We need a fixture-mounted electric nutrunner spindle: motor, gears, and torque and angle measurement in one unit. The customer assembles axles and gearboxes, pulls up whole rows of screws at once, runs the stations itself and pays for its own repairs. If the motor, the gears or the measuring side fails, their fitters want to change only that at the bench, in half an hour, with hand tools. They count on a million tightenings between overhauls.

It has to reach 33 N m and run screws down at 740 rpm, in both directions. A cycle takes 10 s: about 3 s of run-down at 3 N m, then half a second at full torque. Torque must be read where it leaves the spindle, and angle there too, in steps of 2 degrees or finer. The spindles stand in a row at 55 mm pitch, all facing the same way. Keep each under 500 mm long without the motor cable's plug, and under 3.5 kg. The air is up to 45 °C with some oil mist, so IP54. Their controller has a 320 V link, gives 10 A rms at peak, reads a resolver, and plugs in with an M23 motor connector and a 12-pole M12 for measuring. Their output module bolts on with two M6 screws 54 mm apart, centres on a 32 mm spigot 4 mm long, and takes a 22-tooth, module 0.5 splined stub standing 13 mm out. Its coupling puts 0.3 kg on our shaft.

We'll build 1,000 a year and I want parts and assembly under 2,500 euros each. We have the usual machine shop with grinding and assembly. Outside we can call on foundries, die casters, moulders, extruders, sheet-metal and gear shops, heat treaters, winders and board assemblers.

## Design

**Getting 33 N m into a 55 mm row**

The pitch decides the shape. With some air between neighbours I have a section of about 50 mm, but almost half a metre of length, so motor, gears and measuring section go in line. Folding the motor back beside the gearbox would shorten the spindle, but it adds a transfer drive, and the length limit doesn't ask for it.

A frameless motor set of 38 x 100 mm suits the 320 V link. It gives 0.45 N m steady and 1.4 N m peak at 10 A rms, and runs to 20,000 rpm. With 90% gear efficiency, 33 N m needs a ratio of at least 33 / (1.4 x 0.9) = 26.2. The run-down speed allows at most 20,000 / 740 = 27.0. The window is narrow.

One planetary stage with a 12-tooth sun in a 66-tooth ring gives 1 + 66/12 = 6.5, far too little. Two such stages give 42, and only 473 rpm. I keep the 12-tooth sun in the first stage and put 21 teeth on the second: 6.5 x 4.14 = 26.9. That gives 743 rpm and needs 33 / (26.9 x 0.9) = 1.36 N m from the motor. Over the 10 s cycle the rms torque is √((33² x 0.5 + 3² x 3) / 10) = 7.6 N m, against 10.9 N m steady.

Both stages run in the same ring gear of module 0.5, so one broach pass through the gear housing serves both. The second stage is the hard one. Its sun carries 33 / (4.14 x 0.95) = 8.4 N m, or 533 N at each of three planets. Over 15 mm of face that is about 1,200 MPa of contact stress. With uneven load sharing I estimate 1,400 to 1,460 MPa, against about 1,500 for case-hardened 16MnCr5. All suns and planets are therefore hobbed and case hardened. The housing is 42CrMo4, induction hardened where the second planets run.

Each second planet pushes on its 4 mm pin with 33,000 / (3 x 10.85) = 1,014 N. A pin standing in one plate would bend at 1,014 x 8.1 / 6.3 = 1,300 MPa. Held at both ends over 16.2 mm, it sees about 330 MPa. So the output carrier is a one-piece cage with two cheeks, and the planets go in through windows. The first planets load their pins with only 287 N, so a single plate does there. The pins are bought bearing rollers and the planets run on needle cages.

**Motor shell**

The housing is a U-shaped extrusion, 43 mm wide. The flat back gives room for cap screws, an earth screw and two hollows without widening the row. A die casting would need a tool that 1,000 a year doesn't repay. Bar and profile need little or none, so the rest of the metalwork is turned, hobbed, milled or laser-cut. A steel motor housing would add about half a kilogram.

The rotor runs in a 6900 bearing in the nose and a 688 in a rear plate, preloaded by a wave washer. The 688 is 16 mm across and the stator bore is 19 mm, so the rotor comes out forward with the nose. Brass rings at both ends of the magnets are drilled for balance. The resolver sits behind the rear bearing, under a clamp that allows it to be timed to the magnets.

The nose is C45 steel because the steel gear housing screws into it with M39 x 1. An aluminium nose would grow more when hot and slacken that thread. The joint carries only the motor's own 1.4 N m and is tightened to 20 N m.

**Reading torque where it leaves**

Motor current would include the gear friction. Strain gauges on the standing body would avoid turning electronics, but the spindle hangs by its front flange. Mounted level, about 3 kg centred some 160 mm behind the flange bends the body there with nearly 5 N m, and every knock passes through it. So I gauge the output shaft. Slip rings wear, and this customer pays for wear, so two ferrite rotary transformers pass supply and signal across a 0.3 mm gap.

The shaft is 420 stainless, hardened to 48 HRC. At 33 N m its 12 mm gauged neck sees 16 x 33,000 / (π x 12³) = 97 MPa in shear, which gives about 1.2 mV/V. The weakest sections are the 9.6 mm necks beside the splines, at 190 MPa. An aluminium sleeve carries the turning coils and a small board. It is fixed to the shaft on one side of the neck only, so it takes none of the twist.

Angle is read on the output side of the neck, so neither gear backlash nor the gauged neck's twist enters the reading. A disc with 90 slots and a two-channel light barrier give 360 edges, or 1 degree. The fixed electronics sit in a milled aluminium box on the barrel.

**Lugs that pass each other**

Two lugs 70 mm apart over their ends would set a 70 mm pitch if they lay along the row. Turned square to it, one would lie in front of the box, with no way to its screw. I set them 58 degrees off the box's centre plane. The screw then passes beside the 32 mm box, and neighbouring flanges nest: the flank crosses the row line at 21 / cos 31° = 24.5 mm, so the closest pitch is 49 mm.

**Joints a fitter can open**

Bolted flanges between the sections would need more width. Instead a captive ring nut, 47 mm across, draws the barrel onto the gear housing. A 66-tooth serration on the barrel enters the ring gear's own teeth and carries the reaction torque. It also sets the box in line with the motor, in steps of 5.5 degrees.

No wire passes the gearbox. The motor has its M23 at the rear and the box its M12, with a second M12 in parallel for a test instrument. When the nut is undone, the whole measuring section slides off with its calibration memory. The gearbox then unscrews from the nose with a hook spanner.

Assembly follows the same split:
1. The stator is bonded into the housing, the rear plate pressed in, and the rotor fitted with the nose.
2. The resolver is timed, the two inner plugs are latched and the cap is closed.
3. The gearbox is loaded, output stage first, and screwed on.
4. The measuring section is built alone and its gauge bridge balanced, then it is pushed home and the nut tightened.

**Check against the brief**

- Torque, 33 N m: not shown yet, with 1.36 of 1.4 N m used at an assumed 90% efficiency. A stiff, cold gearbox could eat that margin, and so could magnets 30 K warmer, at about 0.1% per kelvin; to be tested. If it fails, the motor needs a longer stack, as the ratio can't rise.
- Speed, 740 rpm: met at 743, for run-down, in both directions: the servo reverses, and the M39 thread's 20 N m holds against 1.4.
- Duty: met on torque, 7.6 against 10.9 N m rms. Housing temperature without a fan is to be tested.
- A million tightenings: to be tested. The second sun's flanks are the weak spot: their life must be worked out for the real load cycles and, if too short, the 15 mm face widened.
- Torque and angle read at the output: met, with 1 degree steps.
- Pitch, 55 mm: met; the flanges need 49 mm. Neighbouring nuts are 8 mm apart, so spanner access in the row is to be tried.
- Length, under 500 mm: met at 435 mm, from connector to stub.
- Mass: estimated at 2.85 kg. A cautious sum of the pieces gives 3.2 kg, still under 3.5; to be weighed.
- IP54: to be tested. O-rings, foam gaskets and sealant close the joints, but the front relies on the bearing's rubbing seals and the output module. The customer must tell us whether that module seals; otherwise the front needs a lip seal.
- 45 °C air: I estimate the main board at 25 K above the air, so 70 °C against parts rated to 85 °C; to be tested.
- Controller and module interfaces: the module's is met, with holes 2 x 27 = 54 mm apart, a 32 mm bore free for 5 mm and the 22-tooth stub 13 mm out. The controller's connectors match, but its pin layout and measuring signals are still to be asked for. The coupling's 3 N is nothing to the 6002 front bearing.
- Half-hour exchange: to be tested.
- Cost: not costed; quotes must be summed against the 2,500 euros before release. Machined bar and profile, one broached ring gear for two stages, rollers as pins and standard bearings serve it.

design.py (build123d, millimetres) builds the pieces and their assembly, and ends with product, the parts list, where each made piece names the folder of its shop programs. Its other words: bodies: what moves as one, the first standing still; joins: how the copies of a body hold; joints: a tree, each at 0 in the pose drawn; flexible: thin and springy; couples: gears, screws, belts and cables; cables: drawn only; order: each copy with the way it comes from, and how far; show: about six seconds of the product at work; stands: false if it is held, hung or bolted down; mounted: what a wall, door or bench holds; planet: wheels on a carrier; yearly: how many are made in a year; spec: the ratings, loads, sizes and flows of such a product; drives: what moves each axis; tools: tool points with their payload. Part 1 of 3:

FILE: design.py
"""Fixture-mounted electric tightening spindle: servo motor, two-stage planetary gearbox and torque and angle transducer.

Spindle frame: z runs along the axis from the motor's rear face to the output, +x points to the electronics box.
A name that ends in _Z is a station along that axis, one that ends in _X a height above it."""

import math

from build123d import *


# ---- Outside
MOTOR_W, MOTOR_BACK_X, MOTOR_BEVEL = 43, 31, 2.5  # U section: half round, with a flat back
HOUSING_Z, NOSE_Z, NOSE_END_Z = 45, 201, 220
GEAR_D, GEAR_BODY_Z, GEAR_END_Z = 41, 224, 273.5
GEAR_HOLES, GEAR_HOLE_D, GEAR_HOLE_DEEP, GEAR_HOLE_Z = 4, 4.2, 2, 227.5  # for the pin of hook spanner DIN 1810 B 40-42
NUT_D, NUT_Z, NUT_END_Z = 47, 255, 279
NUT_HOLES, NUT_HOLE_D, NUT_HOLE_DEEP, NUT_HOLE_Z, NUT_TURN = 8, 5.2, 3, 275, 33  # for the pin of hook spanner DIN 1810 B 45-50
NECK_D, BARREL_D, BARREL_BODY_Z = 35, 42, 283
FLANGE_D, FLANGE_Z, FLANGE_END_Z, LUG_W, LUG_ANGLE = 70, 388, 401, 12, 122
LUG_HOLE_R, LUG_HOLE_D = 27, 6.6  # two M6 screws hold the output module
STUB_END_Z = 414
BOX_W, BOX_X, BOX_TOP_X, BOX_Z, BOX_END_Z, FOOT_Z = 32, 31, 63, 276, 383, 293
SOCKET_X, SOCKET_Y = 45, 8  # a 13 mm box spanner fits beside the other socket
CABLE_D = 6.5
ROLL = 27
EDGE, LEAD = 0.5, 0.3  # broken edges; small lead-ins
SLIP = 0.03  # a pilot is this much under its bore
TIGHT, PRESS, SNUG = 0.05, 0.02, 0.005  # the interference of knurls and teeth, of pins in reamed holes, and of bearings on their journals

# ---- Standard parts
BEARINGS = {"688": (8, 16, 5), "6900": (10, 22, 6), "6902": (15, 28, 7), "6804": (20, 32, 7), "6002": (15, 32, 9)}  # bore, outside, width
BORE_CLIPS = {22: (1, 23, 4.2, 2.5, 2, 5.1), 32: (1.2, 33.7, 5.4, 3.2, 2.5, 6.6)}  # DIN 472: thick, groove, lug, back, hole, gap
SHAFT_CLIPS = {15: (1, 14.3, 3.6, 2.2, 1.7, 3.3), 20: (1.2, 19, 4, 2.6, 2, 3.6)}  # DIN 471, likewise
CLIP_PLAY = 0.1  # a groove is this much wider than its clip
WAVE_D, WAVE_BORE, WAVE_T, WAVE_HIGH, WAVE_PRESSED = 15.6, 12.8, 0.2, 0.9, 0.2  # the wave washer: its room, and how far it is drawn into the bearing
CAP_SCREWS = {2.5: (4.5, 2), 3: (5.5, 2.5)}  # ISO 4762: head, key
PAN_SCREWS = {2: (4, 1.6), 2.5: (5, 2.1), 3: (5.6, 2.4)}  # ISO 7045: head, height
SET_D, SET_KEY, SET_FLAT_DEEP, SET_FLAT_L = 3, 1.5, 0.5, 4  # ISO 4026, and the flat on a shaft that it bears on
PITCH = {2: 0.4, 2.5: 0.45, 3: 0.5}
CLEAR = {2: 2.2, 2.5: 2.9, 3: 3.4}
INLET_INSERT_D, SOCKET_INSERT_D, BEAD, BEAD_L = 16.5, 8, 0.35, 1.5  # inside the receptacles
BUSH_WALL, BUSH_COLLAR, BUSH_PLAY = 0.45, 0.6, 0.1
ORING_CORD, ORING_DEEP, ORING_WIDE = 1, 0.8, 1.3
SEAL_LEAD_ANGLE, SEAL_LEAD_R = 20, 0.2  # the lead-in of an O-ring's seat and its rounded edges, to ISO 3601-2
GASKET_T, GASKET_GAP, STOP_D = 1.5, 1, 5.5  # foam, squeezed by a third: a stop round each screw keeps the gap
TAG_D, TAG_T, TAG_BEND, TAG_TAIL, TAG_W, TAG_EYE, LOCK_WASHER_T = 5.5, 0.3, 4.5, 7.5, 3, 1.4, 0.4  # the earth tag and its serrated washer
DRILL_POINT, CENTRE_D = 0.3, 2.5  # height of a 118 degree point, in diameters; a centre hole
REAMER_TAKES, REAMER_ROOM = 0.1, 0.6  # the drill before a reamer is smaller and goes deeper

# ---- Motor
CAP_L, CAP_FLOOR, CAP_ROOM_D, CAP_BAY_X, CAP_CORNER = HOUSING_Z - GASKET_GAP, 7, 36, 28.5, 5.5
CAP_BOSS_R, CAP_SEAT_Z, CAP_SINK_D, CAP_EDGE = 4.3, 21.5, 6, 0.8
CORNER_SCREWS = [(25, -15.5), (25, 15.5)]  # these two of the cap's screws go into the housing
CAP_PILOT_L, CAP_PILOT_BORE = 1.5, STOP_D + 0.1  # their stops reach into counterbores, and locate the cap
PLATE_SCREW_R, PLATE_SCREW_ANGLE, PLATE_TAP_DEEP = 16.5, 135, 7.5  # two more screws go into blind holes of the bearing plate
EARTH_AT, REAR_TAP_DEEP = (25.3, 0), 9
HOUSING_WALL, PORT_R, WEB_W, VOID_CORNER, END_PLATE_T = 2, 3.8, 6.6, 1.6, 1
HOUSING_END_Z = NOSE_Z - END_PLATE_T
INLET_THREAD, INLET_PITCH, INLET_CORD = 20, 1.5, 1.5
INLET_SEAL_D, INLET_SEAL_DEEP, INLET_SEAL_LEAD = 22.4, 2.2, 0.9  # the lead-in opens wider than the free O-ring
INLET_D, INLET_L, INLET_PINS, INLET_PIN_R, INLET_TAIL_Z = 23, 21, 12, 6, 7.5  # M23 x 1 receptacle, bought with its leads crimped on
PLATE_D, PLATE_END_Z, PLATE_WALL_D, PLATE_KNURL_L = 39, 57, 12.5, 5
LEAD_HOLE_R, LEAD_HOLE_ANGLE, LEAD_HOLE_D = 15.5, -28, 5.5
DOWEL_D, DOWEL_L, DOWEL_IN, DOWEL_Z = 2, 6, 4.5, 53.5  # it stands out of the bearing plate's rim
DOWEL_SLOT_W, DOWEL_SLOT_X, DOWEL_SLOT_END_Z = DOWEL_D + 0.1, 22.2, 55.5  # and finds the housing's slot before the knurl bites
RESOLVER_D, RESOLVER_L, RESOLVER_FLANGE_D, RESOLVER_FLANGE_T, RESOLVER_GAP_D, RESOLVER_BORE, RESOLVER_ROTOR_L = 20, 17, 22, 2, 11.5, 6, 15
RESOLVER_FLANGE_Z = HOUSING_Z - 0.2  # proud of the bearing plate, so that the clamp bears on the flange
RESOLVER_SEAT_Z = RESOLVER_FLANGE_Z + RESOLVER_FLANGE_T
RESOLVER_Z = RESOLVER_SEAT_Z - RESOLVER_L
CLAMP_T, CLAMP_D, CLAMP_EAR_R, CLAMP_SCREW_R, CLAMP_ANGLE = 2, 24, 3, 13.5, 60
CLAMP_Z = RESOLVER_FLANGE_Z - CLAMP_T
STANDOFF_L, STANDOFF_AF, STANDOFF_STUD, STANDOFF_R = 18, 4, 6, 14.5
PANEL_T, PANEL_W, PANEL_BACK_X, PANEL_X, PANEL_CORNER, PANEL_KEY_D = 1.5, 35, -6.5, 20, 5, 3  # the socket plate, and its holes for the clamp screws' key
PANEL_Z = HOUSING_Z - STANDOFF_L - PANEL_T
FIT_PITCH, FIT_W, FIT_SOCKET_L, FIT_PLUG_L, FIT_IN, FIT_PLAY = 3, 6.85, 17, 14, 6.2, 0.05  # two-row plugs and sockets of the Micro-Fit 3.0 kind
FIT_X, FIT_Z, FITS = 14.5, 21, {"Power": (3, -7.9), "Resolver": (4, 6.4)}  # ways in a row, and place across
FIT_PLUG_Z, FIT_CONTACT_Z = FIT_Z + FIT_IN - FIT_PLUG_L, FIT_Z + FIT_IN + 3
STATOR_D, STATOR_BORE, STACK_Z, STACK_L, SLOTS, WINDING_D, WINDING_L = 38, 19, 78, 100, 6, 33, 10
STATOR_GLUE, STATOR_RIM_D, MOTOR_RPM = 0.05, 35, 20000
ROTOR_D, ROTOR_SLEEVE, ROTOR_SEAT_D, ROTOR_COLLAR_D, POLES, MAGNET_ROWS = 18, 0.3, 11, 13, 4, 4
BALANCE_D, BALANCE_L = 17.5, 6
WALL_Z, SPIGOT_D, SPIGOT_BORE = 191, 26, 19
NOSE_SCREWS, NOSE_SCREW_R, NOSE_SINK_D, NOSE_SEAT_Z = 6, 15.5, 5.3, 203.3
NOSE_FLOOR_Z, NOSE_THREAD, NOSE_RELIEF_L = 206, 39, 1.6
PILOT_D, PILOT_END_Z, NOSE_SEAL_Z = 37, 212.5, 208.5  # centres the ring gear on the rotor, inside an O-ring
FRONT_BEARING_Z = 192.5
REAR_BEARING_Z = PLATE_END_Z - BEARINGS["688"][2]  # it passes through the stator, so the rotor comes out with the nose
STACK_END_Z = STACK_Z + STACK_L
ROTOR_COLLAR_Z = STACK_END_Z + BALANCE_L

# ---- Gearbox
MODULE, BACKLASH, PLANETS = 0.5, 0.03, 3
RING, RING_TIP_D = (66, -0.3), 32  # teeth and profile shift; one ring gear serves both stages
FIRST_SUN, FIRST_PLANET, FIRST_ORBIT = (12, 0.3), (27, -0.3), 9.75
SECOND_SUN, SECOND_PLANET, SECOND_ORBIT = (21, 0.2), (22, 0), 10.85  # a stout sun, which winds up little under the output's torque
FIRST_RATIO, SECOND_RATIO = (1 + RING[0] / sun[0] for sun in (FIRST_SUN, SECOND_SUN))  # 6.5 and 4.14
RATIO = FIRST_RATIO * SECOND_RATIO  # 26.9
FIRST_SUN_D, SECOND_SUN_D, SERRATION_D = (MODULE * (teeth + 2 + 2 * shift) for teeth, shift in (FIRST_SUN, SECOND_SUN, RING))  # over the tips
SUN_NECK_D, SUN_STOP_D = 4.9, 9  # under the roots, for the hob to run out
PIN_D, NEEDLE_D, CAGE_L = 4, 1.5, 7  # needle cage K4x7x7, on rollers of grade G2 (0 to -0.002) for pins
PLANET_BORE, PLANET_EDGE = PIN_D + 2 * NEEDLE_D + 0.01, 0.2  # the middle of 7 G6: the needles have 0.005 to 0.02 of play
WASHER_D, WASHER_BORE, WASHER_T, END_PLAY = 9.5, PIN_D + 0.2, 0.5, 0.1
THRUST_T, THRUST_D, THRUST_BORE = 1, PILOT_D - 0.4, 9
GEAR_Z, GEAR_TURN = NOSE_FLOOR_Z + THRUST_T, 15 * 360 / RING[0]  # its thread leaves the gear housing at any angle
FIRST_W, SECOND_W, FIRST_PIN_L, SECOND_PIN_L = 8, 15, 13.8, 23.8
FIRST_Z = GEAR_Z + END_PLAY
CARRIER_D, CARRIER_T, SUN_SEAT_BORE, SUN_STOP_GAP = 28, 5.5, 10, 0.8
CARRIER_Z = FIRST_Z + FIRST_W + WASHER_T + END_PLAY
CAGE_D, CAGE_Z, CAGE_BOSS_D, CAGE_BORE, CHEEK_Z, CHEEK_T = 30.5, 221.5, 15, 12.6, 222.5, 4  # the output carrier is a cage of two cheeks
WINDOW_Z, WINDOW_L = CHEEK_Z + CHEEK_T, SECOND_W + 2 * (WASHER_T + END_PLAY)
WINDOW_W, WINDOW_CORNER = 14, 2
SECOND_Z = WINDOW_Z + END_PLAY + WASHER_T
CHEEK_END_Z = WINDOW_Z + WINDOW_L + CHEEK_T
GEAR_BEARING_Z, HUB_SHOULDER_D, HUB_END_Z = 249, 22.5, 260  # the bearing sits on the ring gear's tips, between two snap rings
THREAD_PITCH, RELIEF = 1, 1.6  # both module threads; a relief is this much under or over its thread
# The barrel's serration engages the ring gear's teeth: it carries the reaction torque, and lines box and motor up in steps of 5.5 degrees.
# It enters 10 from home, the spline 9 and the pilot 5.5; the ring nut slides back, and must be turned only for the last 2.
BARREL_Z, SERRATION_END_Z, RUN_OUT_D = 258, 261.5, 31.3
NECK_Z, GEAR_SEAL_Z = 268, 268.6  # the barrel's neck bottoms in the gear housing
NUT_THREAD, GEAR_RELIEF_Z, GEAR_NUT_Z, GEAR_MOUTH_Z, GEAR_MOUTH_D = 42, 253, 263, 270, 38
NUT_THREAD_Z, NUT_THREAD_END_Z, NUT_ROOM_Z, NUT_LIP_Z, NUT_ROOM_D = 264, 269, 271.5, 275.5, 38.6  # the room shuts the snap ring into its groove
SNAP_T, SNAP_B, SNAP_GROOVE_D, GEAR_SNAP_GROOVE_D = 1.5, 2.3, 33.7, 33.3  # snap rings SW 35 and SB 32
SPLINE_TEETH, SPLINE_NECK_D, SPLINE_BORE = 22, 9.6, 10.2  # module 0.5, at both ends of the measuring shaft
SPLINE_D = MODULE * (SPLINE_TEETH + 2)

# ---- Transducer
SHAFT_Z, SHAFT_SPLINE_END_Z, JOURNAL_Z, JOURNAL_END_Z, STUB_Z = 251, 262, 270, 397, 404
JOURNAL_D, COLLAR_D, LAND_D = BEARINGS["6002"][0] + SNUG, 19, 17
GAUGE_D, GAUGE_L, GAUGE_BLEND = 12, 12, 10  # the measuring neck
UNDERCUT_R, UNDERCUT_DEEP = 0.5, 0.3  # no inside corner of the hardened shaft is sharp
SEAL_D, SEAL_Z, SEAL_W, BARREL_MOUTH_D, BARREL_THROAT_D = 24, 276, 5, 24.5, 22.5
SHAFT_BEARING_Z, OUT_BEARING_Z, BARREL_BORE = 290, 385.5, 32
THROAT_END_Z = SHAFT_BEARING_Z - 0.5  # the rear bearing floats; the front one locates the shaft
COIL_Z, COIL_L, COILS_L, COIL_GAP_D, COIL_GAP = 301, 8, 56, 25, 0.3  # a rotary transformer at each end of sleeve and spacer
COIL_D, COIL_BORE, COIL_NOTCH_W, COIL_GLUE = 29.9, 19.5, 2, 0.1
SLEEVE_D, SLEEVE_FLAT_X, SLEEVE_GRIP, SLEEVE_FREE, SLEEVE_SCREW_Z = 24, 9.5, 15, 0.5, 312.5
SLEEVE_SLOT_L, SLEEVE_SLOT_W = 10, 5
SPACER_D, SPACER_BORE, CHANNEL_W, CHANNEL_X, SPACER_KEY_D, SPACER_KEY_X = BARREL_BORE - 0.05, 27.4, 5, 14.6, 3.2, -15
GAUGE_Z = COIL_Z + COILS_L / 2
ROTOR_BOARD_L, ROTOR_BOARD_W, ROTOR_BOARD_T, ROTOR_LAND_IN = 38, 14, 0.8, 1.8
DISC_Z, DISC_D, DISC_T, DISC_BORE = 366, 30, 0.3, 19
HUB_Z, HUB_D, HUB_SCREW_Z = 360, 22, 363  # the hub lies between the shaft's shoulder and the front bearing
DISC_SLOTS, DISC_SLOT_W, DISC_TRACK_R, DISC_SLOT_L = 90, 0.45, 13.3, 1.8  # 360 edges on two channels
FLAT_X, FLAT_PLAY, FOOT_SCREW_Z = 19.5, 0.2, (315, 338, 376.5)
COIL_HOLE_Z, COIL_HOLE_D = (305, 350.5), 5.5  # the coils' plugs pass through
FORK_HOLE_L, FORK_HOLE_W, FORK_HOLE_CORNER, FORK_GAP = 10, 7, 2, 2

# ---- Electronics box
BASE_W, BASE_X, BASE_TOP_X, BASE_CORNER, SADDLE_W = 30, 18, 34.5, 3.5, 20
FLOOR_X, PAD_X = 22.4, 24.4
WELL_W, WELL_Z, WELL_END_Z, WELL_CORNER = 25.5, 296, 380, 3.2
SKIRT, SKIRT_PLAY, COVER_ROOF, COVER_CORNER, COVER_EDGE = 1, 0.1, 2, 1.5, 1
ROOM_W, ROOM_Z, ROOM_END_Z, ROOM_CORNER = 26, 281, 380, 5.2
COVER_SCREWS, COLUMN_R, SCALLOP_R, SCALLOP_DEEP = [(377.5, -11.5), (296.5, 11.5)], 5, 3.5, 3.5  # station, across
SOCKET_THREAD, SOCKET_PITCH, SOCKET_L, SOCKET_TAIL, SOCKET_PIN_D = 10, 0.75, 12, 6, 0.6
SOCKET_SEAL_D, SOCKET_SEAL_DEEP, SOCKET_SEAL_LEAD = SOCKET_THREAD + 2 * ORING_DEEP, 1.5, 0.6
BOARD_Z, BOARD_L, BOARD_W, BOARD_T = 304, 66, 24.5, 1.6
BOARD_SCREWS, BOARD_BOSS_R = [(z, v) for z in (307, 349) for v in (-9.5, 9.5)], 2.75
PICKUP_Z, PICKUP_L, PICKUP_W, PICKUP_T, PICKUP_SCREW_V = 354.5, 16, 18, 1, 6.2
HEADERS = {"cable": (312.7, 3.4), "loop": (312.7, -3.4), "supply coil": (313.2, 9), "signal coil": (366, -4), "pickup": (366, 4.5)}  # on the main board: station, across
PICKUP_HEADER_Z, HEADER_HIGH, BOARD_CORNER = 358, 2.9, 1

# ---- Cable
PLUG_Z, PLUG_D, PLUG_L, BOOT_D, BOOT_L, RIBS = 270, 14, 21, 11.5, 29, 4
FREE_PLUG_D, FREE_PLUG_AT, FREE_PLUG_TURN, FREE_BOOT_L = 14.5, (-62, -90), -8, 26

BOTTOM = (Align.CENTER, Align.CENTER, Align.MIN)
TOP = (Align.CENTER, Align.CENTER, Align.MAX)
BACKWARD = Rot(180, 0, 0)


# ---- Helpers
def polar(r, degrees):
    return r * math.cos(math.radians(degrees)), r * math.sin(math.radians(degrees))


def contour(origin, *corners):
    """A turned contour as (diameter, z) from its piece's origin. A corner is (diameter, station), or (diameter, station, chamfer)."""
    points = []
    for k, (d, z, *broken) in enumerate(corners):
        if not broken:
            points.append((d, z - origin))
            continue
        inward = -1 if k in (0, len(corners) - 1) and broken[0] > 0 else 1  # at an end face; a bore's chamfer is negative
        for other in (k - 1, k + 1):
            to_d, to_z = corners[other][:2] if 0 <= other < len(corners) else (d + inward, z)
            step = abs(broken[0]) / math.hypot((to_d - d) / 2, to_z - z)
            points.append((d + (to_d - d) * step, z + (to_z - z) * step - origin))
    return [(round(d, 3), round(z, 3)) for d, z in points]


def half_section(outside, inside=None):
    """The face that is revolved, between an outer and an inner contour."""
    inside = inside or [(0, outside[0][1]), (0, outside[-1][1])]
    with BuildSketch(Plane.XZ) as section:
        with BuildLine():
            Polyline(*[(d / 2, z) for d, z in [*outside, *reversed(inside)]], close=True)
        make_face()
    return section.sketch


def centres(outside):
    """The inner contour of a shaft that is ground between 60 degree centres."""
    deep, length = CENTRE_D / 2 / math.tan(math.radians(30)), outside[-1][1]
    return [(CENTRE_D, 0), (0, deep), (0, length - deep), (CENTRE_D, length)]


def groove_section(grooves):
    """The faces of grooves (diameter, other diameter, z, width), for a revolved cut."""
    with BuildSketch(Plane.XZ) as section:
        for d, other, z, width in grooves:
            with Locations(((d + other) / 4, z + width / 2)):
                Rectangle(abs(d - other) / 2, width)
    return section.sketch


def bore_clip_groove(bore, z):
    return bore, BORE_CLIPS[bore][1], z, BORE_CLIPS[bore][0] + CLIP_PLAY


def shaft_clip_groove(shaft, z):
    return shaft + SNUG, SHAFT_CLIPS[shaft][1], z, SHAFT_CLIPS[shaft][0] + CLIP_PLAY


def drilled(d, deep, core=None, core_deep=None):
    """A blind hole down from z = 0: tapped or reamed to d, then the drill's bore and its point."""
    core, core_deep = core or d, core_deep or deep
    steps = [(0, -core_deep - DRILL_POINT * core), (core, -core_deep), *([(core, -deep), (d, -deep)] if core_deep > deep else []), (d, 0), (0, 0)]
    with BuildPart() as hole:
        with BuildSketch(Plane.XZ):
            with BuildLine():
                Polyline(*[(across / 2, z) for across, z in steps], close=True)
            make_face()
        revolve(axis=Axis.Z)
    return hole.part


def seal_seat(d, deep, lead):
    """The recess for an O-ring under a receptacle, up from z = 0. A cone with rounded edges leads the ring in."""
    mouth = d / 2 + lead * math.tan(math.radians(SEAL_LEAD_ANGLE))
    with BuildPart() as recess:
        with BuildSketch(Plane.XZ):
            with BuildLine():
                wall = FilletPolyline((mouth + EDGE, 0), (mouth, 0), (d / 2, lead), (d / 2, deep), radius=SEAL_LEAD_R)
                Polyline(wall @ 1, (0, deep), (0, -EDGE), (mouth + EDGE, -EDGE), wall @ 0)
            make_face()
        revolve(axis=Axis.Z)
    return recess.part


def set_screw_place(x, z):
    """On the side away from the box, with its z pointing outward."""
    return Location(Plane((x, 0, z), x_dir=(0, 0, 1), z_dir=(-1, 0, 0)))


def tapped(size, deep):
    return drilled(size, deep, size - PITCH[size], deep + 3 * PITCH[size])


def reamed(d, deep):
    return drilled(d, deep, round(d) - REAMER_TAKES, deep + REAMER_ROOM)


def flank(teeth, shift, thicker, low, high):
    """Three points (radius, angle from the tooth's middle) of a 20 degree involute between two radii."""
    pressure, pitch = math.radians(20), MODULE * teeth / 2
    base = pitch * math.cos(pressure)
    involute = lambda a: math.tan(a) - a
    half = (MODULE * (math.pi / 2 + 2 * shift * math.tan(pressure)) + thicker) / (2 * pitch) + involute(pressure)
    low = max(low, base)
    return [(r, math.degrees(half - involute(math.acos(base / r)))) for r in (low, (low + high) / 2, high)]


def toothed(teeth, shift=0.0, thicker=-BACKLASH, root_d=None, tip_d=None, turn=0.0):
    """The outline of a wheel with a tooth on +x; with its own root and tip, the room inside a ring gear or a hub."""
    root = (root_d or MODULE * (teeth - 2.5 + 2 * shift)) / 2
    side = flank(teeth, shift, thicker, root, (tip_d or MODULE * (teeth + 2 + 2 * shift)) / 2)
    foot, step = side[0][1], 360 / teeth
    with BuildSketch() as wheel:
        with BuildLine():
            for middle in (turn + k * step for k in range(teeth)):
                for way in (-1, 1):
                    ThreePointArc(*[polar(r, middle + way * a) for r, a in side])
                    if side[0][0] > root:
                        Line(polar(root, middle + way * foot), polar(side[0][0], middle + way * foot))
                ThreePointArc(*[polar(side[2][0], middle + way * side[2][1]) for way in (-1, 0, 1)])
                ThreePointArc(*[polar(root, middle + a) for a in (foot, step / 2, step - foot)])
        make_face()
    return wheel.sketch


def tooth_gaps(teeth, shift, z):
    """What the hob takes from a blank, at height z."""
    with BuildSketch(Plane.XY.offset(z)) as gaps:
        Circle(MODULE * (teeth + 4) / 2)
        add(toothed(teeth, shift, tip_d=MODULE * (teeth + 2.1 + 2 * shift)), mode=Mode.SUBTRACT)
    return gaps.sketch


def ring_room():
    return toothed(*RING, thicker=BACKLASH, root_d=RING_TIP_D, tip_d=SERRATION_D + MODULE / 2)


def sun_room():
    """The second sun's hard tips bite into it."""
    return toothed(*SECOND_SUN, root_d=SUN_SEAT_BORE, tip_d=SECOND_SUN_D - TIGHT, turn=SUN_TURN)


def spline_room():
    return toothed(SPLINE_TEETH, thicker=BACKLASH, root_d=SPLINE_BORE, tip_d=SPLINE_D + MODULE / 2)


SUN_TURN = 180 / SECOND_SUN[0]  # a gap faces each second planet
FIRST_SPOTS, SECOND_SPOTS = ([polar(orbit, k * 360 / PLANETS) for k in range(PLANETS)] for orbit in (FIRST_ORBIT, SECOND_ORBIT))
PLATE_SCREWS = [polar(PLATE_SCREW_R, way * PLATE_SCREW_ANGLE) for way in (-1, 1)]
CLAMP_SPOTS = [polar(CLAMP_SCREW_R, CLAMP_ANGLE + k * 120) for k in range(3)]
NOSE_SPOTS = [polar(NOSE_SCREW_R, k * 360 / NOSE_SCREWS) for k in range(NOSE_SCREWS)]
STANDOFF_SPOTS = [(0, way * STANDOFF_R) for way in (-1, 1)]
LEAD_HOLE = polar(LEAD_HOLE_R, LEAD_HOLE_ANGLE)
LUG_SPOTS = [polar(LUG_HOLE_R, LUG_ANGLE + k * 180) for k in range(2)]


# ---- Motor
def motor_outline():
    """The extruded section of housing and cap."""
    with BuildSketch() as outline:
        Rectangle(MOTOR_BACK_X, MOTOR_W, align=(Align.MIN, Align.CENTER))
        chamfer(outline.vertices().group_by(Axis.X)[-1], MOTOR_BEVEL)
        Circle(MOTOR_W / 2)
    return outline.sketch


def cap_room():
    """The room under the cap, for resolver, leads and earth stud, between the bosses of four screws."""
    with BuildSketch() as room:
        Circle(CAP_ROOM_D / 2)
        with Locations(*PLATE_SCREWS):
            Circle(CAP_BOSS_R, mode=Mode.SUBTRACT)
        fillet([v for v in room.vertices() if v.X < 0], CAP_CORNER)
        x, y = CORNER_SCREWS[1]
        with Locations((-CAP_CORNER, 0)):
            for reach, width in ((x - CAP_BOSS_R, CAP_ROOM_D), (CAP_BAY_X, 2 * (y - CAP_BOSS_R))):
                RectangleRounded(reach + CAP_CORNER, width, CAP_CORNER, align=(Align.MIN, Align.CENTER))
    return room.sketch


def housing_voids():
    """Two hollows in the extrusion's back, between the stator's wall, the screw ports and the earth stud's web."""
    with BuildSketch() as void:
        with Locations((0, WEB_W / 2)):
            Rectangle(MOTOR_BACK_X - HOUSING_WALL, MOTOR_W / 2 - HOUSING_WALL - WEB_W / 2, align=Align.MIN)
        Circle(STATOR_D / 2 + HOUSING_WALL, mode=Mode.SUBTRACT)
        with Locations(Vector(CORNER_SCREWS[1]) - Vector(PORT_R, PORT_R)):
            RectangleRounded(MOTOR_W, MOTOR_W, PORT_R, align=Align.MIN, mode=Mode.SUBTRACT)
        offset(amount=-VOID_CORNER)
        offset(amount=VOID_CORNER)
        mirror(about=Plane.XZ)
    return void.sketch


HOUSING_BORE = contour(HOUSING_Z, (PLATE_D, HOUSING_Z, -LEAD), (PLATE_D, PLATE_END_Z), (STATOR_D + STATOR_GLUE, PLATE_END_Z), (STATOR_D + STATOR_GLUE, STACK_END_Z),
                       (STATOR_RIM_D, STACK_END_Z), (STATOR_RIM_D, WALL_Z), (SPIGOT_D, WALL_Z), (SPIGOT_D, HOUSING_END_Z, -EDGE))


def dowel_slot():
    with BuildSketch() as slot, Locations((DOWEL_SLOT_X, 0)):
        SlotOverall(3 * DOWEL_SLOT_W, DOWEL_SLOT_W, align=(Align.MAX, Align.CENTER))
    return slot.sketch


def make_motor_housing():
    length = HOUSING_END_Z - HOUSING_Z
    with BuildPart() as housing:
        extrude(motor_outline(), amount=length)
        extrude(housing_voids(), amount=length, dir=(0, 0, 1), mode=Mode.SUBTRACT)
        revolve(half_section(HOUSING_BORE), Axis.Z, mode=Mode.SUBTRACT)
        with Locations(Plane.XY.offset(length)), Locations(*NOSE_SPOTS):
            Cylinder(2.5 / 2, HOUSING_END_Z - WALL_Z, align=TOP, mode=Mode.SUBTRACT)  # M2.5 for the nose
        with Locations(*[Pos(*spot) * BACKWARD for spot in (*CORNER_SCREWS, EARTH_AT)]):
            add(tapped(3, REAR_TAP_DEEP), mode=Mode.SUBTRACT)
        with Locations(*CORNER_SCREWS):
            Cylinder(CAP_PILOT_BORE / 2, CAP_PILOT_L, align=BOTTOM, mode=Mode.SUBTRACT)
        extrude(dowel_slot(), amount=DOWEL_SLOT_END_Z - HOUSING_Z, mode=Mode.SUBTRACT)
    return housing.part


def make_end_plate():
    """Closes the extrusion's hollows; the nose clamps it, with sealant on both faces."""
    with BuildPart() as plate:
        with BuildSketch():
            add(motor_outline())
            Circle(SPIGOT_D / 2 + 0.1, mode=Mode.SUBTRACT)
            with Locations(*NOSE_SPOTS):
                Circle(CLEAR[2.5] / 2, mode=Mode.SUBTRACT)
        extrude(amount=END_PLATE_T)
    return plate.part


def make_rear_cap():
    with BuildPart() as cap:
        extrude(motor_outline(), amount=CAP_L)
        chamfer(cap.edges().group_by(Axis.Z)[0], CAP_EDGE)
        with Locations(Plane.XY.offset(CAP_L)), Locations(*CORNER_SCREWS, *PLATE_SCREWS):
            Cylinder(STOP_D / 2, GASKET_GAP, align=BOTTOM)
        with Locations(Plane.XY.offset(HOUSING_Z)), Locations(*CORNER_SCREWS):
            Cylinder(STOP_D / 2, CAP_PILOT_L, align=BOTTOM)
        chamfer(cap.edges().group_by(Axis.Z)[-1], LEAD)
        extrude(Pos(0, 0, CAP_FLOOR) * cap_room(), amount=CAP_L, mode=Mode.SUBTRACT)
        Cylinder(INLET_THREAD / 2, CAP_FLOOR, align=BOTTOM, mode=Mode.SUBTRACT)  # M20 x 1.5 for the M23 receptacle
        add(seal_seat(INLET_SEAL_D, INLET_SEAL_DEEP, INLET_SEAL_LEAD), mode=Mode.SUBTRACT)
        with Locations(*CORNER_SCREWS, *PLATE_SCREWS):
            Cylinder(CLEAR[3] / 2, HOUSING_Z + CAP_PILOT_L, align=BOTTOM, mode=Mode.SUBTRACT)
            Cylinder(CAP_SINK_D / 2, CAP_SEAT_Z, align=BOTTOM, mode=Mode.SUBTRACT)
    return cap.part


def make_cap_gasket():
    """It closes round each stop, so the screws stay outside the seal."""
    with BuildPart() as gasket:
        with BuildSketch():
            add(motor_outline())
            add(cap_room(), mode=Mode.SUBTRACT)
            with Locations(*CORNER_SCREWS, *PLATE_SCREWS):
                Circle(STOP_D / 2 + 0.05, mode=Mode.SUBTRACT)
        extrude(amount=GASKET_T)
    return gasket.part


WAVE_Z = REAR_BEARING_Z - WAVE_HIGH
PLATE_OUT = contour(HOUSING_Z, (PLATE_D + TIGHT, HOUSING_Z, LEAD), (PLATE_D + TIGHT, HOUSING_Z + PLATE_KNURL_L), (PLATE_D - SLIP, HOUSING_Z + PLATE_KNURL_L + LEAD), (PLATE_D - SLIP, PLATE_END_Z, LEAD))
PLATE_IN = contour(HOUSING_Z, (RESOLVER_FLANGE_D, HOUSING_Z, -LEAD), (RESOLVER_FLANGE_D, RESOLVER_SEAT_Z), (PLATE_WALL_D, RESOLVER_SEAT_Z), (PLATE_WALL_D, WAVE_Z), (BEARINGS["688"][1], WAVE_Z),
                   (BEARINGS["688"][1], PLATE_END_Z, -EDGE))


def make_bearing_plate():
    """The front of its rim is a pilot, with a dowel that clocks it in the housing; the rear is knurled, and is pressed in for good."""
    with BuildPart() as plate:
        revolve(half_section(PLATE_OUT, PLATE_IN), Axis.Z)
        with Locations(*[Pos(*spot) * BACKWARD for spot in PLATE_SCREWS]):
            add(tapped(3, PLATE_TAP_DEEP), mode=Mode.SUBTRACT)
        for spots, d in ((CLAMP_SPOTS + STANDOFF_SPOTS, 2.5), ([LEAD_HOLE], LEAD_HOLE_D)):
            with Locations(*spots):
                Cylinder(d / 2, PLATE_END_Z - HOUSING_Z, align=BOTTOM, mode=Mode.SUBTRACT)
        with Locations(Pos(PLATE_D / 2, 0, DOWEL_Z - HOUSING_Z) * Rot(0, 90, 0)):
            add(reamed(DOWEL_D - PRESS, DOWEL_IN), mode=Mode.SUBTRACT)
    return plate.part


def make_resolver_clamp():
    """It clamps the resolver's flange on its seat, metal to metal; slackened, it lets the resolver be timed to the magnets."""
    with BuildPart() as clamp:
        with BuildSketch() as flat:
            Circle(CLAMP_D / 2)
            with Locations(*CLAMP_SPOTS):
                Circle(CLAMP_EAR_R)
            fillet([v for v in flat.vertices() if abs(v.Y) > 1], 1)
            Circle(RESOLVER_D / 2 + 0.15, mode=Mode.SUBTRACT)
            with Locations(*CLAMP_SPOTS):
                Circle(CLEAR[2.5] / 2, mode=Mode.SUBTRACT)
        extrude(amount=CLAMP_T)
    return clamp.part


def fit_length(ways):
    return FIT_W + (ways - 2) * FIT_PITCH


def make_socket_plate():
    """It holds the motor's two sockets where a finger reaches them, and keeps the cap's leads off the turning shaft."""
    with BuildPart() as plate:
        with BuildSketch():
            with Locations((PANEL_BACK_X, 0)):
                RectangleRounded(PANEL_X - PANEL_BACK_X, PANEL_W, PANEL_CORNER, align=(Align.MIN, Align.CENTER))
            for ways, y in FITS.values():
                with Locations((FIT_X, y)):
                    Rectangle(FIT_W + 4 * FIT_PLAY, fit_length(ways) + 4 * FIT_PLAY, mode=Mode.SUBTRACT)
            for spots, d in ((STANDOFF_SPOTS, CLEAR[2.5]), ([spot for spot in CLAMP_SPOTS if spot[0] > 0], PANEL_KEY_D)):
                with Locations(*spots):
                    Circle(d / 2, mode=Mode.SUBTRACT)
        extrude(amount=PANEL_T)
    return plate.part


BALANCE_OUT = contour(0, (BALANCE_D, 0, LEAD), (BALANCE_D, BALANCE_L, LEAD))
BALANCE_IN = contour(0, (ROTOR_SEAT_D, 0, -LEAD), (ROTOR_SEAT_D, BALANCE_L, -LEAD))


def make_balance_ring():
    """One at each end of the magnets. The finished rotor is balanced to G2.5 by drilling into their rims."""
    with BuildPart() as balance:  # the drillings differ from rotor to rotor
        revolve(half_section(BALANCE_OUT, BALANCE_IN), Axis.Z)
    return balance.part


FRONT_CLIP_Z = FRONT_BEARING_Z + BEARINGS["6900"][2]
ROTOR_SHAFT_Z, SUN_NECK_Z, SUN_Z, SUN_END_Z = RESOLVER_Z + 1, FRONT_CLIP_Z + 0.5, FIRST_Z - 0.2, FIRST_Z + FIRST_W + 0.2
REAR_JOURNAL_Z = ROTOR_SHAFT_Z + RESOLVER_ROTOR_L
REAR_SEAT_D, FRONT_SEAT_D = BEARINGS["688"][0] + SNUG, BEARINGS["6900"][0] + SNUG
ROTOR_SHAFT_OUT = contour(ROTOR_SHAFT_Z, (RESOLVER_BORE - SLIP, ROTOR_SHAFT_Z, LEAD), (RESOLVER_BORE - SLIP, REAR_JOURNAL_Z), (REAR_SEAT_D, REAR_JOURNAL_Z, LEAD), (REAR_SEAT_D, PLATE_END_Z),
                          (ROTOR_SEAT_D - SLIP, PLATE_END_Z, EDGE), (ROTOR_SEAT_D - SLIP, ROTOR_COLLAR_Z), (ROTOR_COLLAR_D, ROTOR_COLLAR_Z), (ROTOR_COLLAR_D, FRONT_BEARING_Z),
                          (FRONT_SEAT_D, FRONT_BEARING_Z), (FRONT_SEAT_D, SUN_NECK_Z, EDGE), (SUN_NECK_D, SUN_NECK_Z), (SUN_NECK_D, SUN_Z), (FIRST_SUN_D, SUN_Z), (FIRST_SUN_D, SUN_END_Z, LEAD))


def make_rotor_shaft():
    """The first sun is cut on its front end."""
    with BuildPart() as shaft:
        revolve(half_section(ROTOR_SHAFT_OUT, centres(ROTOR_SHAFT_OUT)), Axis.Z)
        extrude(tooth_gaps(*FIRST_SUN, SUN_Z - ROTOR_SHAFT_Z), amount=SUN_END_Z - SUN_Z, mode=Mode.SUBTRACT)
    return shaft.part


SPIGOT_Z = FRONT_BEARING_Z - 2
NOSE_OUT = contour(NOSE_Z, (SPIGOT_D - SLIP, SPIGOT_Z, EDGE), (SPIGOT_D - SLIP, NOSE_Z), (MOTOR_W, NOSE_Z, LEAD), (MOTOR_W, NOSE_END_Z, EDGE))
NOSE_IN = contour(NOSE_Z, (SPIGOT_BORE, SPIGOT_Z, -LEAD), (SPIGOT_BORE, FRONT_BEARING_Z), (BEARINGS["6900"][1], FRONT_BEARING_Z), (BEARINGS["6900"][1], NOSE_FLOOR_Z, EDGE),
                  (PILOT_D, NOSE_FLOOR_Z), (PILOT_D, PILOT_END_Z, LEAD), (NOSE_THREAD, PILOT_END_Z), (NOSE_THREAD, NOSE_END_Z, -LEAD))
NOSE_GROOVES = [(PILOT_D, PILOT_D + 2 * ORING_DEEP, NOSE_SEAL_Z - NOSE_Z, ORING_WIDE), bore_clip_groove(22, FRONT_CLIP_Z - NOSE_Z),
                (NOSE_THREAD, NOSE_THREAD + 0.4, PILOT_END_Z - NOSE_Z, NOSE_RELIEF_L)]


def make_motor_nose():
    """Steel, like the gear housing that screws into it: both grow alike, so their thread stays tight on a hot motor."""
    with BuildPart() as nose:
        revolve(half_section(NOSE_OUT, NOSE_IN), Axis.Z)
        revolve(groove_section(NOSE_GROOVES), Axis.Z, mode=Mode.SUBTRACT)
        with Locations(Plane.XY.offset(NOSE_FLOOR_Z - NOSE_Z)), Locations(*NOSE_SPOTS):
            CounterBoreHole(CLEAR[2.5] / 2, NOSE_SINK_D / 2, NOSE_FLOOR_Z - NOSE_SEAT_Z, NOSE_FLOOR_Z - NOSE_Z)
    return nose.part


# ---- Gearbox
def make_thrust_plate():
    """Clamped between nose and gear housing; the first planets' ground faces run on it."""
    with BuildPart() as plate:
        with BuildSketch():
            Circle(THRUST_D / 2)
            Circle(THRUST_BORE / 2, mode=Mode.SUBTRACT)
        extrude(amount=THRUST_T)
    return plate.part


GEAR_BEARING_END_Z = GEAR_BEARING_Z + BEARINGS["6804"][2]
GEAR_THREAD_Z, GEAR_THREAD_END_Z = PILOT_END_Z + LEAD, NOSE_END_Z - EDGE
GEAR_OUT = contour(GEAR_Z, (PILOT_D - SLIP, GEAR_Z, EDGE), (PILOT_D - SLIP, GEAR_THREAD_Z), (NOSE_THREAD, GEAR_THREAD_Z + THREAD_PITCH), (NOSE_THREAD, GEAR_THREAD_END_Z),
                   (NOSE_THREAD - RELIEF, GEAR_THREAD_END_Z), (NOSE_THREAD - RELIEF, GEAR_BODY_Z), (GEAR_D, GEAR_BODY_Z, EDGE), (GEAR_D, GEAR_RELIEF_Z), (NUT_THREAD - RELIEF, GEAR_RELIEF_Z),
                   (NUT_THREAD - RELIEF, GEAR_NUT_Z), (NUT_THREAD, GEAR_NUT_Z), (NUT_THREAD, GEAR_MOUTH_Z, 0.8), (GEAR_MOUTH_D, GEAR_MOUTH_Z), (GEAR_MOUTH_D, GEAR_END_Z, LEAD))
GEAR_IN = contour(GEAR_Z, (RING_TIP_D, GEAR_Z, -EDGE), (RING_TIP_D, NECK_Z, LEAD), (NECK_D, NECK_Z), (NECK_D, GEAR_END_Z, -EDGE))
GEAR_SNAP_Z = (GEAR_BEARING_Z - SNAP_T, GEAR_BEARING_END_Z)
GEAR_GROOVES = [*[(RING_TIP_D, GEAR_SNAP_GROOVE_D, z - GEAR_Z, SNAP_T + CLIP_PLAY) for z in (GEAR_SNAP_Z[0] - CLIP_PLAY, GEAR_SNAP_Z[1])],
                (NECK_D, NECK_D + 2 * ORING_DEEP, GEAR_SEAL_Z - GEAR_Z, ORING_WIDE)]


def make_gear_housing():
    """The ring gear is broached right through it. M39 x 1 goes into the nose, tightened to 20 N m by the spanner holes; M42 x 1 takes the ring nut."""
    with BuildPart() as housing:
        revolve(half_section(GEAR_OUT, GEAR_IN), Axis.Z)
        revolve(groove_section(GEAR_GROOVES), Axis.Z, mode=Mode.SUBTRACT)
        extrude(ring_room(), amount=NECK_Z - GEAR_Z, mode=Mode.SUBTRACT)
        with Locations((0, 0, GEAR_HOLE_Z - GEAR_Z)), PolarLocations(GEAR_D / 2, GEAR_HOLES), Locations(Rot(0, 90, 0)):
            Cylinder(GEAR_HOLE_D / 2, GEAR_HOLE_DEEP, align=TOP, mode=Mode.SUBTRACT)
    return housing.part


def planet_contours(teeth, shift, width):
    tip = MODULE * (teeth + 2 + 2 * shift)
    return contour(0, (tip, 0, PLANET_EDGE), (tip, width, PLANET_EDGE)), contour(0, (PLANET_BORE, 0, -PLANET_EDGE), (PLANET_BORE, width, -PLANET_EDGE))


def planet(teeth, shift, width):
    """Its ground bore is the needles' raceway."""
    with BuildPart() as wheel:
        revolve(half_section(*planet_contours(teeth, shift, width)), Axis.Z)
        extrude(tooth_gaps(teeth, shift, 0), amount=width, mode=Mode.SUBTRACT)
    return wheel.part


def make_first_planet():
    return planet(*FIRST_PLANET, FIRST_W)


def make_second_planet():
    return planet(*SECOND_PLANET, SECOND_W)


def make_thrust_washer():
    """As large as the second planets' roots allow."""
    with BuildPart() as washer:
        with BuildSketch():
            Circle(WASHER_D / 2)
            Circle(WASHER_BORE / 2, mode=Mode.SUBTRACT)
        extrude(amount=WASHER_T)
    return washer.part


SECOND_SUN_END_Z = SECOND_Z + SECOND_W + 0.2
SECOND_SUN_OUT = contour(CARRIER_Z, (SECOND_SUN_D, CARRIER_Z, LEAD), (SECOND_SUN_D, SECOND_SUN_END_Z, LEAD), (SUN_STOP_D, SECOND_SUN_END_Z), (SUN_STOP_D, SHAFT_Z - SUN_STOP_GAP, LEAD))
CARRIER_OUT = contour(0, (CARRIER_D, 0, LEAD), (CARRIER_D, CARRIER_T, LEAD))
CARRIER_IN = contour(0, (SUN_SEAT_BORE, 0, -LEAD), (SUN_SEAT_BORE, CARRIER_T, -LEAD))


def make_second_sun():
    """The rear end of its teeth is pressed into the first carrier. Its plain end faces the measuring shaft, so it can't walk out."""
    with BuildPart() as sun:
        revolve(half_section(SECOND_SUN_OUT), Axis.Z)
        extrude(tooth_gaps(*SECOND_SUN, 0), amount=SECOND_SUN_END_Z - CARRIER_Z, mode=Mode.SUBTRACT)
    return sun.part


def make_first_carrier():
    """It floats on its planets."""
    with BuildPart() as carrier:
        revolve(half_section(CARRIER_OUT, CARRIER_IN), Axis.Z)
        extrude(sun_room(), amount=CARRIER_T, mode=Mode.SUBTRACT)
        with Locations(*FIRST_SPOTS):
            Cylinder((PIN_D - PRESS) / 2, CARRIER_T, align=BOTTOM, mode=Mode.SUBTRACT)
    return carrier.part


HUB_SEAT_D = BEARINGS["6804"][0] + SNUG
CAGE_OUT = contour(CAGE_Z, (CAGE_BOSS_D, CAGE_Z), (CAGE_BOSS_D, CHEEK_Z), (CAGE_D, CHEEK_Z, LEAD), (CAGE_D, CHEEK_END_Z, 1), (HUB_SHOULDER_D, CHEEK_END_Z),
                   (HUB_SHOULDER_D, GEAR_BEARING_Z), (HUB_SEAT_D, GEAR_BEARING_Z), (HUB_SEAT_D, HUB_END_Z, LEAD))
CAGE_IN = contour(CAGE_Z, (CAGE_BORE, CAGE_Z), (CAGE_BORE, CHEEK_END_Z), (SPLINE_BORE, CHEEK_END_Z), (SPLINE_BORE, HUB_END_Z, -0.8))
CAGE_GROOVES = [shaft_clip_groove(20, GEAR_BEARING_END_Z - CAGE_Z)]


def cage_window():
    with BuildSketch(Plane.YZ) as window, Locations((0, WINDOW_Z + WINDOW_L / 2 - CAGE_Z)):
        RectangleRounded(WINDOW_W, WINDOW_L, WINDOW_CORNER)
    return window.sketch


def make_output_carrier():
    """A cage in one piece: the pins stand in both cheeks, and the planets go in through its windows."""
    with BuildPart() as cage:
        revolve(half_section(CAGE_OUT, CAGE_IN), Axis.Z)
        revolve(groove_section(CAGE_GROOVES), Axis.Z, mode=Mode.SUBTRACT)
        for k in range(PLANETS):
            extrude(Rot(0, 0, k * 360 / PLANETS) * cage_window(), amount=CAGE_D, mode=Mode.SUBTRACT)
        with Locations(*[Pos(*spot, CHEEK_Z - CAGE_Z) * BACKWARD for spot in SECOND_SPOTS]):
            add(reamed(PIN_D - PRESS, CHEEK_END_Z - CHEEK_Z), mode=Mode.SUBTRACT)
        extrude(Pos(0, 0, CHEEK_END_Z - CAGE_Z) * spline_room(), amount=HUB_END_Z - CHEEK_END_Z, mode=Mode.SUBTRACT)
    return cage.part


NUT_SKIRT_D = NUT_THREAD + 0.4
NUT_OUT = contour(NUT_Z, (NUT_D, NUT_Z, 1), (NUT_D, NUT_END_Z, 1))
NUT_IN = contour(NUT_Z, (NUT_SKIRT_D, NUT_Z, -LEAD), (NUT_SKIRT_D, NUT_THREAD_Z - 0.2), (NUT_THREAD, NUT_THREAD_Z), (NUT_THREAD, NUT_ROOM_Z), (NUT_ROOM_D, NUT_ROOM_Z, LEAD), (NUT_ROOM_D, NUT_LIP_Z),
                 (NECK_D + 0.2, NUT_LIP_Z), (NECK_D + 0.2, NUT_END_Z, -LEAD))
NUT_GROOVES = [(NUT_THREAD, NUT_SKIRT_D, NUT_THREAD_END_Z - NUT_Z, NUT_ROOM_Z - NUT_THREAD_END_Z)]


def make_ring_nut():
    """Knurled; captive on the barrel's neck, it draws the barrel into the gear housing. Its thread lies deep inside a plain skirt."""
    with BuildPart() as nut:
        revolve(half_section(NUT_OUT, NUT_IN), Axis.Z)
        revolve(groove_section(NUT_GROOVES), Axis.Z, mode=Mode.SUBTRACT)
        with Locations((0, 0, NUT_HOLE_Z - NUT_Z)), PolarLocations(NUT_D / 2, NUT_HOLES), Locations(Rot(0, 90, 0)):
            Cylinder(NUT_HOLE_D / 2, NUT_HOLE_DEEP, align=TOP, mode=Mode.SUBTRACT)
    return nut.part


# ---- Transducer
def flange_outline():
    """A diamond: flanks run from the barrel to the ends of two lugs, which keep the bar's round."""
    half_end = math.degrees(math.asin(LUG_W / FLANGE_D))
    touch = half_end + math.degrees(math.acos(BARREL_D / FLANGE_D))
    with BuildSketch() as outline:
        with BuildLine():
            for lug in (LUG_ANGLE, LUG_ANGLE + 180):
                ThreePointArc(*[polar(FLANGE_D / 2, lug + a) for a in (-half_end, 0, half_end)])
                ThreePointArc(*[polar(BARREL_D / 2, lug + a) for a in (touch, 90, 180 - touch)])
                for way in (-1, 1):
                    Line(polar(FLANGE_D / 2, lug + way * half_end), polar(BARREL_D / 2, lug + way * touch))
        make_face()
    return outline.sketch


OUT_CLIP_Z = OUT_BEARING_Z + BEARINGS["6002"][2]
BARREL_OUT = contour(BARREL_Z, (SERRATION_D, BARREL_Z, EDGE), (SERRATION_D, SERRATION_END_Z), (RUN_OUT_D, SERRATION_END_Z), (RUN_OUT_D, NECK_Z), (NECK_D - SLIP, NECK_Z, LEAD),
                     (NECK_D - SLIP, BARREL_BODY_Z), (BARREL_D, BARREL_BODY_Z, EDGE), (BARREL_D, FLANGE_Z), (FLANGE_D, FLANGE_Z, LEAD), (FLANGE_D, FLANGE_END_Z, LEAD))
BARREL_SEAT_D = BEARINGS["6902"][1]
BARREL_IN = contour(BARREL_Z, (BARREL_MOUTH_D, BARREL_Z, -EDGE), (BARREL_MOUTH_D, SEAL_Z - 2), (SEAL_D, SEAL_Z - 1), (SEAL_D, SEAL_Z + SEAL_W), (BARREL_THROAT_D, SEAL_Z + SEAL_W),
                    (BARREL_THROAT_D, THROAT_END_Z), (BARREL_SEAT_D, THROAT_END_Z), (BARREL_SEAT_D, COIL_Z, LEAD), (BARREL_BORE, COIL_Z), (BARREL_BORE, FLANGE_END_Z, -EDGE))
INNER_CLIP_Z = OUT_BEARING_Z - BORE_CLIPS[32][0]
BARREL_GROOVES = [(NECK_D, SNAP_GROOVE_D, NUT_LIP_Z - SNAP_T - CLIP_PLAY - BARREL_Z, SNAP_T + CLIP_PLAY), bore_clip_groove(32, INNER_CLIP_Z - CLIP_PLAY - BARREL_Z), bore_clip_groove(32, OUT_CLIP_Z - BARREL_Z)]

BASE_END_Z = BOX_END_Z - SKIRT
BARREL_FLAT = Plane((FLAT_X, 0, -BARREL_Z), x_dir=(0, 0, 1), z_dir=(1, 0, 0))


def make_barrel():
    with BuildPart() as barrel:
        extrude(Pos(0, 0, FLANGE_Z - BARREL_Z) * flange_outline(), amount=FLANGE_END_Z - FLANGE_Z)
        with Locations(Plane.XY.offset(FLANGE_Z - BARREL_Z)), Locations(*LUG_SPOTS):
            Cylinder(LUG_HOLE_D / 2, FLANGE_END_Z - FLANGE_Z, align=BOTTOM, mode=Mode.SUBTRACT)
        chamfer(barrel.faces().filter_by(Plane.XY).edges(), LEAD)  # both faces of the flange
        revolve(half_section([*BARREL_OUT[:-4], (BARREL_D, FLANGE_Z + LEAD - BARREL_Z)]), Axis.Z)
        revolve(half_section(BARREL_IN), Axis.Z, mode=Mode.SUBTRACT)
        revolve(groove_section(BARREL_GROOVES), Axis.Z, mode=Mode.SUBTRACT)
        extrude(tooth_gaps(*RING, 0), amount=SERRATION_END_Z - BARREL_Z, mode=Mode.SUBTRACT)
        with Locations(set_screw_place(-BARREL_D / 2, GAUGE_Z - BARREL_Z)):
            Cylinder(SET_D / 2, BARREL_D / 4, align=TOP, mode=Mode.SUBTRACT)  # for the coil spacer's set screw
        with BuildSketch(BARREL_FLAT), Locations(((FOOT_Z + BASE_END_Z) / 2, 0)):
            Rectangle(BASE_END_Z - FOOT_Z + 2 * FLAT_PLAY, BARREL_D)
        extrude(amount=BARREL_D / 2, mode=Mode.SUBTRACT)  # the flat for the box
        with BuildSketch(BARREL_FLAT):
            add(foot_holes(3))
        extrude(amount=BARREL_BORE / 4 - FLAT_X, mode=Mode.SUBTRACT)
    return barrel.part


def fork_hole(origin=0):
    with BuildSketch() as hole, Locations((DISC_Z - origin, 0)):
        RectangleRounded(FORK_HOLE_L, FORK_HOLE_W, FORK_HOLE_CORNER)
    return hole.sketch


def foot_holes(screw_d, origin=0):
    """What passes through barrel and base: screws, the coils' leads and the light barrier."""
    with BuildSketch() as holes:
        for stations, d in ((FOOT_SCREW_Z, screw_d), (COIL_HOLE_Z, COIL_HOLE_D)):
            with Locations(*[(z - origin, 0) for z in stations]):
                Circle(d / 2)
        add(fork_hole(origin))
    return holes.sketch


SHAFT_COLLAR_Z = SHAFT_BEARING_Z + BEARINGS["6902"][2]
SHAFT_OUT = contour(SHAFT_Z, (SPLINE_D, SHAFT_Z, EDGE), (SPLINE_D, SHAFT_SPLINE_END_Z), (SPLINE_NECK_D, SHAFT_SPLINE_END_Z), (SPLINE_NECK_D, JOURNAL_Z), (JOURNAL_D, JOURNAL_Z, 1),
                    (JOURNAL_D, SHAFT_COLLAR_Z), (COLLAR_D, SHAFT_COLLAR_Z), (COLLAR_D, COIL_Z), (LAND_D - SLIP, COIL_Z), (LAND_D - SLIP, HUB_Z, LEAD), (JOURNAL_D, HUB_Z),
                    (JOURNAL_D, JOURNAL_END_Z, LEAD), (SPLINE_NECK_D, JOURNAL_END_Z), (SPLINE_NECK_D, STUB_Z), (SPLINE_D, STUB_Z), (SPLINE_D, STUB_END_Z, 0.8))
SHAFT_GROOVES = [shaft_clip_groove(15, OUT_CLIP_Z - SHAFT_Z)]
UNDERCUTS = [(JOURNAL_D, SHAFT_COLLAR_Z - UNDERCUT_R - SHAFT_Z), (LAND_D, COIL_Z + UNDERCUT_R - SHAFT_Z), (JOURNAL_D, HUB_Z + UNDERCUT_R - SHAFT_Z)]
SHAFT_FLATS = [(SET_FLAT_DEEP - d / 2, z) for d, z in ((LAND_D, SLEEVE_SCREW_Z), (BEARINGS["6002"][0], HUB_SCREW_Z))]  # for the set screws of sleeve and hub: height, station
SPLINES = [(0, SHAFT_SPLINE_END_Z + UNDERCUT_R - SHAFT_Z), (STUB_Z - UNDERCUT_R - SHAFT_Z, STUB_END_Z - SHAFT_Z)]


def make_measuring_shaft():
    """The whole tightening torque twists its neck, which carries the strain gauges."""
    with BuildPart() as shaft:
        revolve(half_section(SHAFT_OUT, centres(SHAFT_OUT)), Axis.Z)
        fillet(shaft.edges().filter_by(GeomType.CIRCLE).filter_by(lambda edge: math.isclose(2 * edge.radius, SPLINE_NECK_D)), UNDERCUT_R)
        revolve(groove_section(SHAFT_GROOVES), Axis.Z, mode=Mode.SUBTRACT)
        with BuildSketch(Plane.XZ), Locations(*[(d / 2 - UNDERCUT_DEEP + UNDERCUT_R, z) for d, z in UNDERCUTS]):
            SlotCenterPoint((UNDERCUT_R, 0), (0, 0), 2 * UNDERCUT_R)
        revolve(axis=Axis.Z, mode=Mode.SUBTRACT)
        with BuildSketch(Plane.XZ), Locations((GAUGE_D / 2 + GAUGE_BLEND, GAUGE_Z - SHAFT_Z)):
            SlotCenterToCenter(GAUGE_L, 2 * GAUGE_BLEND, rotation=90)
        revolve(axis=Axis.Z, mode=Mode.SUBTRACT)
        for start, end in SPLINES:
            extrude(tooth_gaps(SPLINE_TEETH, 0, start), amount=end - start, mode=Mode.SUBTRACT)
        with Locations(*[set_screw_place(x, z - SHAFT_Z) for x, z in SHAFT_FLATS]):
            Box(SET_FLAT_L, LAND_D, LAND_D, align=BOTTOM, mode=Mode.SUBTRACT)
    return shaft.part


SLEEVE_SEAT_D, SPACER_SEAT_D = COIL_BORE - COIL_GLUE, COIL_D + COIL_GLUE
SLEEVE_OUT = contour(0, (SLEEVE_SEAT_D, 0, 0.2), (SLEEVE_SEAT_D, COIL_L), (SLEEVE_D, COIL_L, LEAD), (SLEEVE_D, COILS_L - COIL_L, LEAD), (SLEEVE_SEAT_D, COILS_L - COIL_L), (SLEEVE_SEAT_D, COILS_L, 0.2))
SLEEVE_IN = contour(0, (LAND_D, 0, -LEAD), (LAND_D, SLEEVE_GRIP), (LAND_D + SLEEVE_FREE, SLEEVE_GRIP + 1), (LAND_D + SLEEVE_FREE, COILS_L))


def sleeve_slot():
    """For the gauges' wires."""
    with BuildSketch(Plane.YZ) as slot, Locations((0, COILS_L / 2)):
        SlotOverall(SLEEVE_SLOT_L, SLEEVE_SLOT_W, rotation=90)
    return slot.sketch


def make_board_sleeve():
    """It carries the rotor board and both turning coils. Set against the shaft's collar by one screw, and clear of the shaft beyond, it takes none of the twist."""
    with BuildPart() as sleeve:
        revolve(half_section(SLEEVE_OUT, SLEEVE_IN), Axis.Z)
        with Locations((SLEEVE_FLAT_X, 0, 0)):
            Box(SLEEVE_D, SLEEVE_D, COILS_L, align=(Align.MIN, Align.CENTER, Align.MIN), mode=Mode.SUBTRACT)
        extrude(sleeve_slot(), amount=SLEEVE_D, mode=Mode.SUBTRACT)
        with Locations(set_screw_place(0, SLEEVE_SCREW_Z - COIL_Z)):
            Cylinder(SET_D / 2, SLEEVE_D, align=BOTTOM, mode=Mode.SUBTRACT)
    return sleeve.part


SPACER_OUT = contour(0, (SPACER_D, 0, LEAD), (SPACER_D, COILS_L, LEAD))
SPACER_IN = contour(0, (SPACER_SEAT_D, 0, -0.2), (SPACER_SEAT_D, COIL_L), (SPACER_BORE, COIL_L), (SPACER_BORE, COILS_L - COIL_L), (SPACER_SEAT_D, COILS_L - COIL_L), (SPACER_SEAT_D, COILS_L, -0.2))


def make_coil_spacer():
    """A cartridge for both fixed coils. Their leads lie in its channel while it slides in; a set screw keys and holds it, so it comes out again."""
    with BuildPart() as spacer:
        revolve(half_section(SPACER_OUT, SPACER_IN), Axis.Z)
        with Locations((CHANNEL_X, 0, 0)):
            Box(SPACER_D, CHANNEL_W, COILS_L, align=(Align.MIN, Align.CENTER, Align.MIN), mode=Mode.SUBTRACT)
        with Locations(set_screw_place(SPACER_KEY_X, COILS_L / 2)):
            Cylinder(SPACER_KEY_D / 2, SPACER_D, align=BOTTOM, mode=Mode.SUBTRACT)
    return spacer.part


HUB_BORE = BEARINGS["6002"][0] + 0.04
HUB_OUT = contour(HUB_Z, (HUB_D, HUB_Z, LEAD), (HUB_D, DISC_Z), (DISC_BORE - 0.1, DISC_Z), (DISC_BORE - 0.1, OUT_BEARING_Z, LEAD))
HUB_IN = contour(HUB_Z, (HUB_BORE, HUB_Z, -0.2), (HUB_BORE, OUT_BEARING_Z, -0.2))


def make_disc_hub():
    """It sets the disc off from the locating bearing, and so in the middle of the fork. One screw turns it."""
    with BuildPart() as hub:
        revolve(half_section(HUB_OUT, HUB_IN), Axis.Z)
        with Locations(set_screw_place(0, HUB_SCREW_Z - HUB_Z)):
            Cylinder(SET_D / 2, HUB_D, align=BOTTOM, mode=Mode.SUBTRACT)
    return hub.part


def make_angle_disc():
    with BuildPart() as disc:
        with BuildSketch():
            Circle(DISC_D / 2)
            Circle(DISC_BORE / 2, mode=Mode.SUBTRACT)
            with PolarLocations(DISC_TRACK_R, DISC_SLOTS):
                Rectangle(DISC_SLOT_L, DISC_SLOT_W, mode=Mode.SUBTRACT)
        extrude(amount=DISC_T)
    return disc.part


# ---- Electronics box. Its pieces lie with x along the spindle from the box's rear face, and z away from the axis.
def along(z, z_end):
    """The middle of a stretch between two stations, in the box's coordinates."""
    return (z + z_end) / 2 - BOX_Z, 0


COVER_SPOTS = [(z - BOX_Z, v) for z, v in COVER_SCREWS]
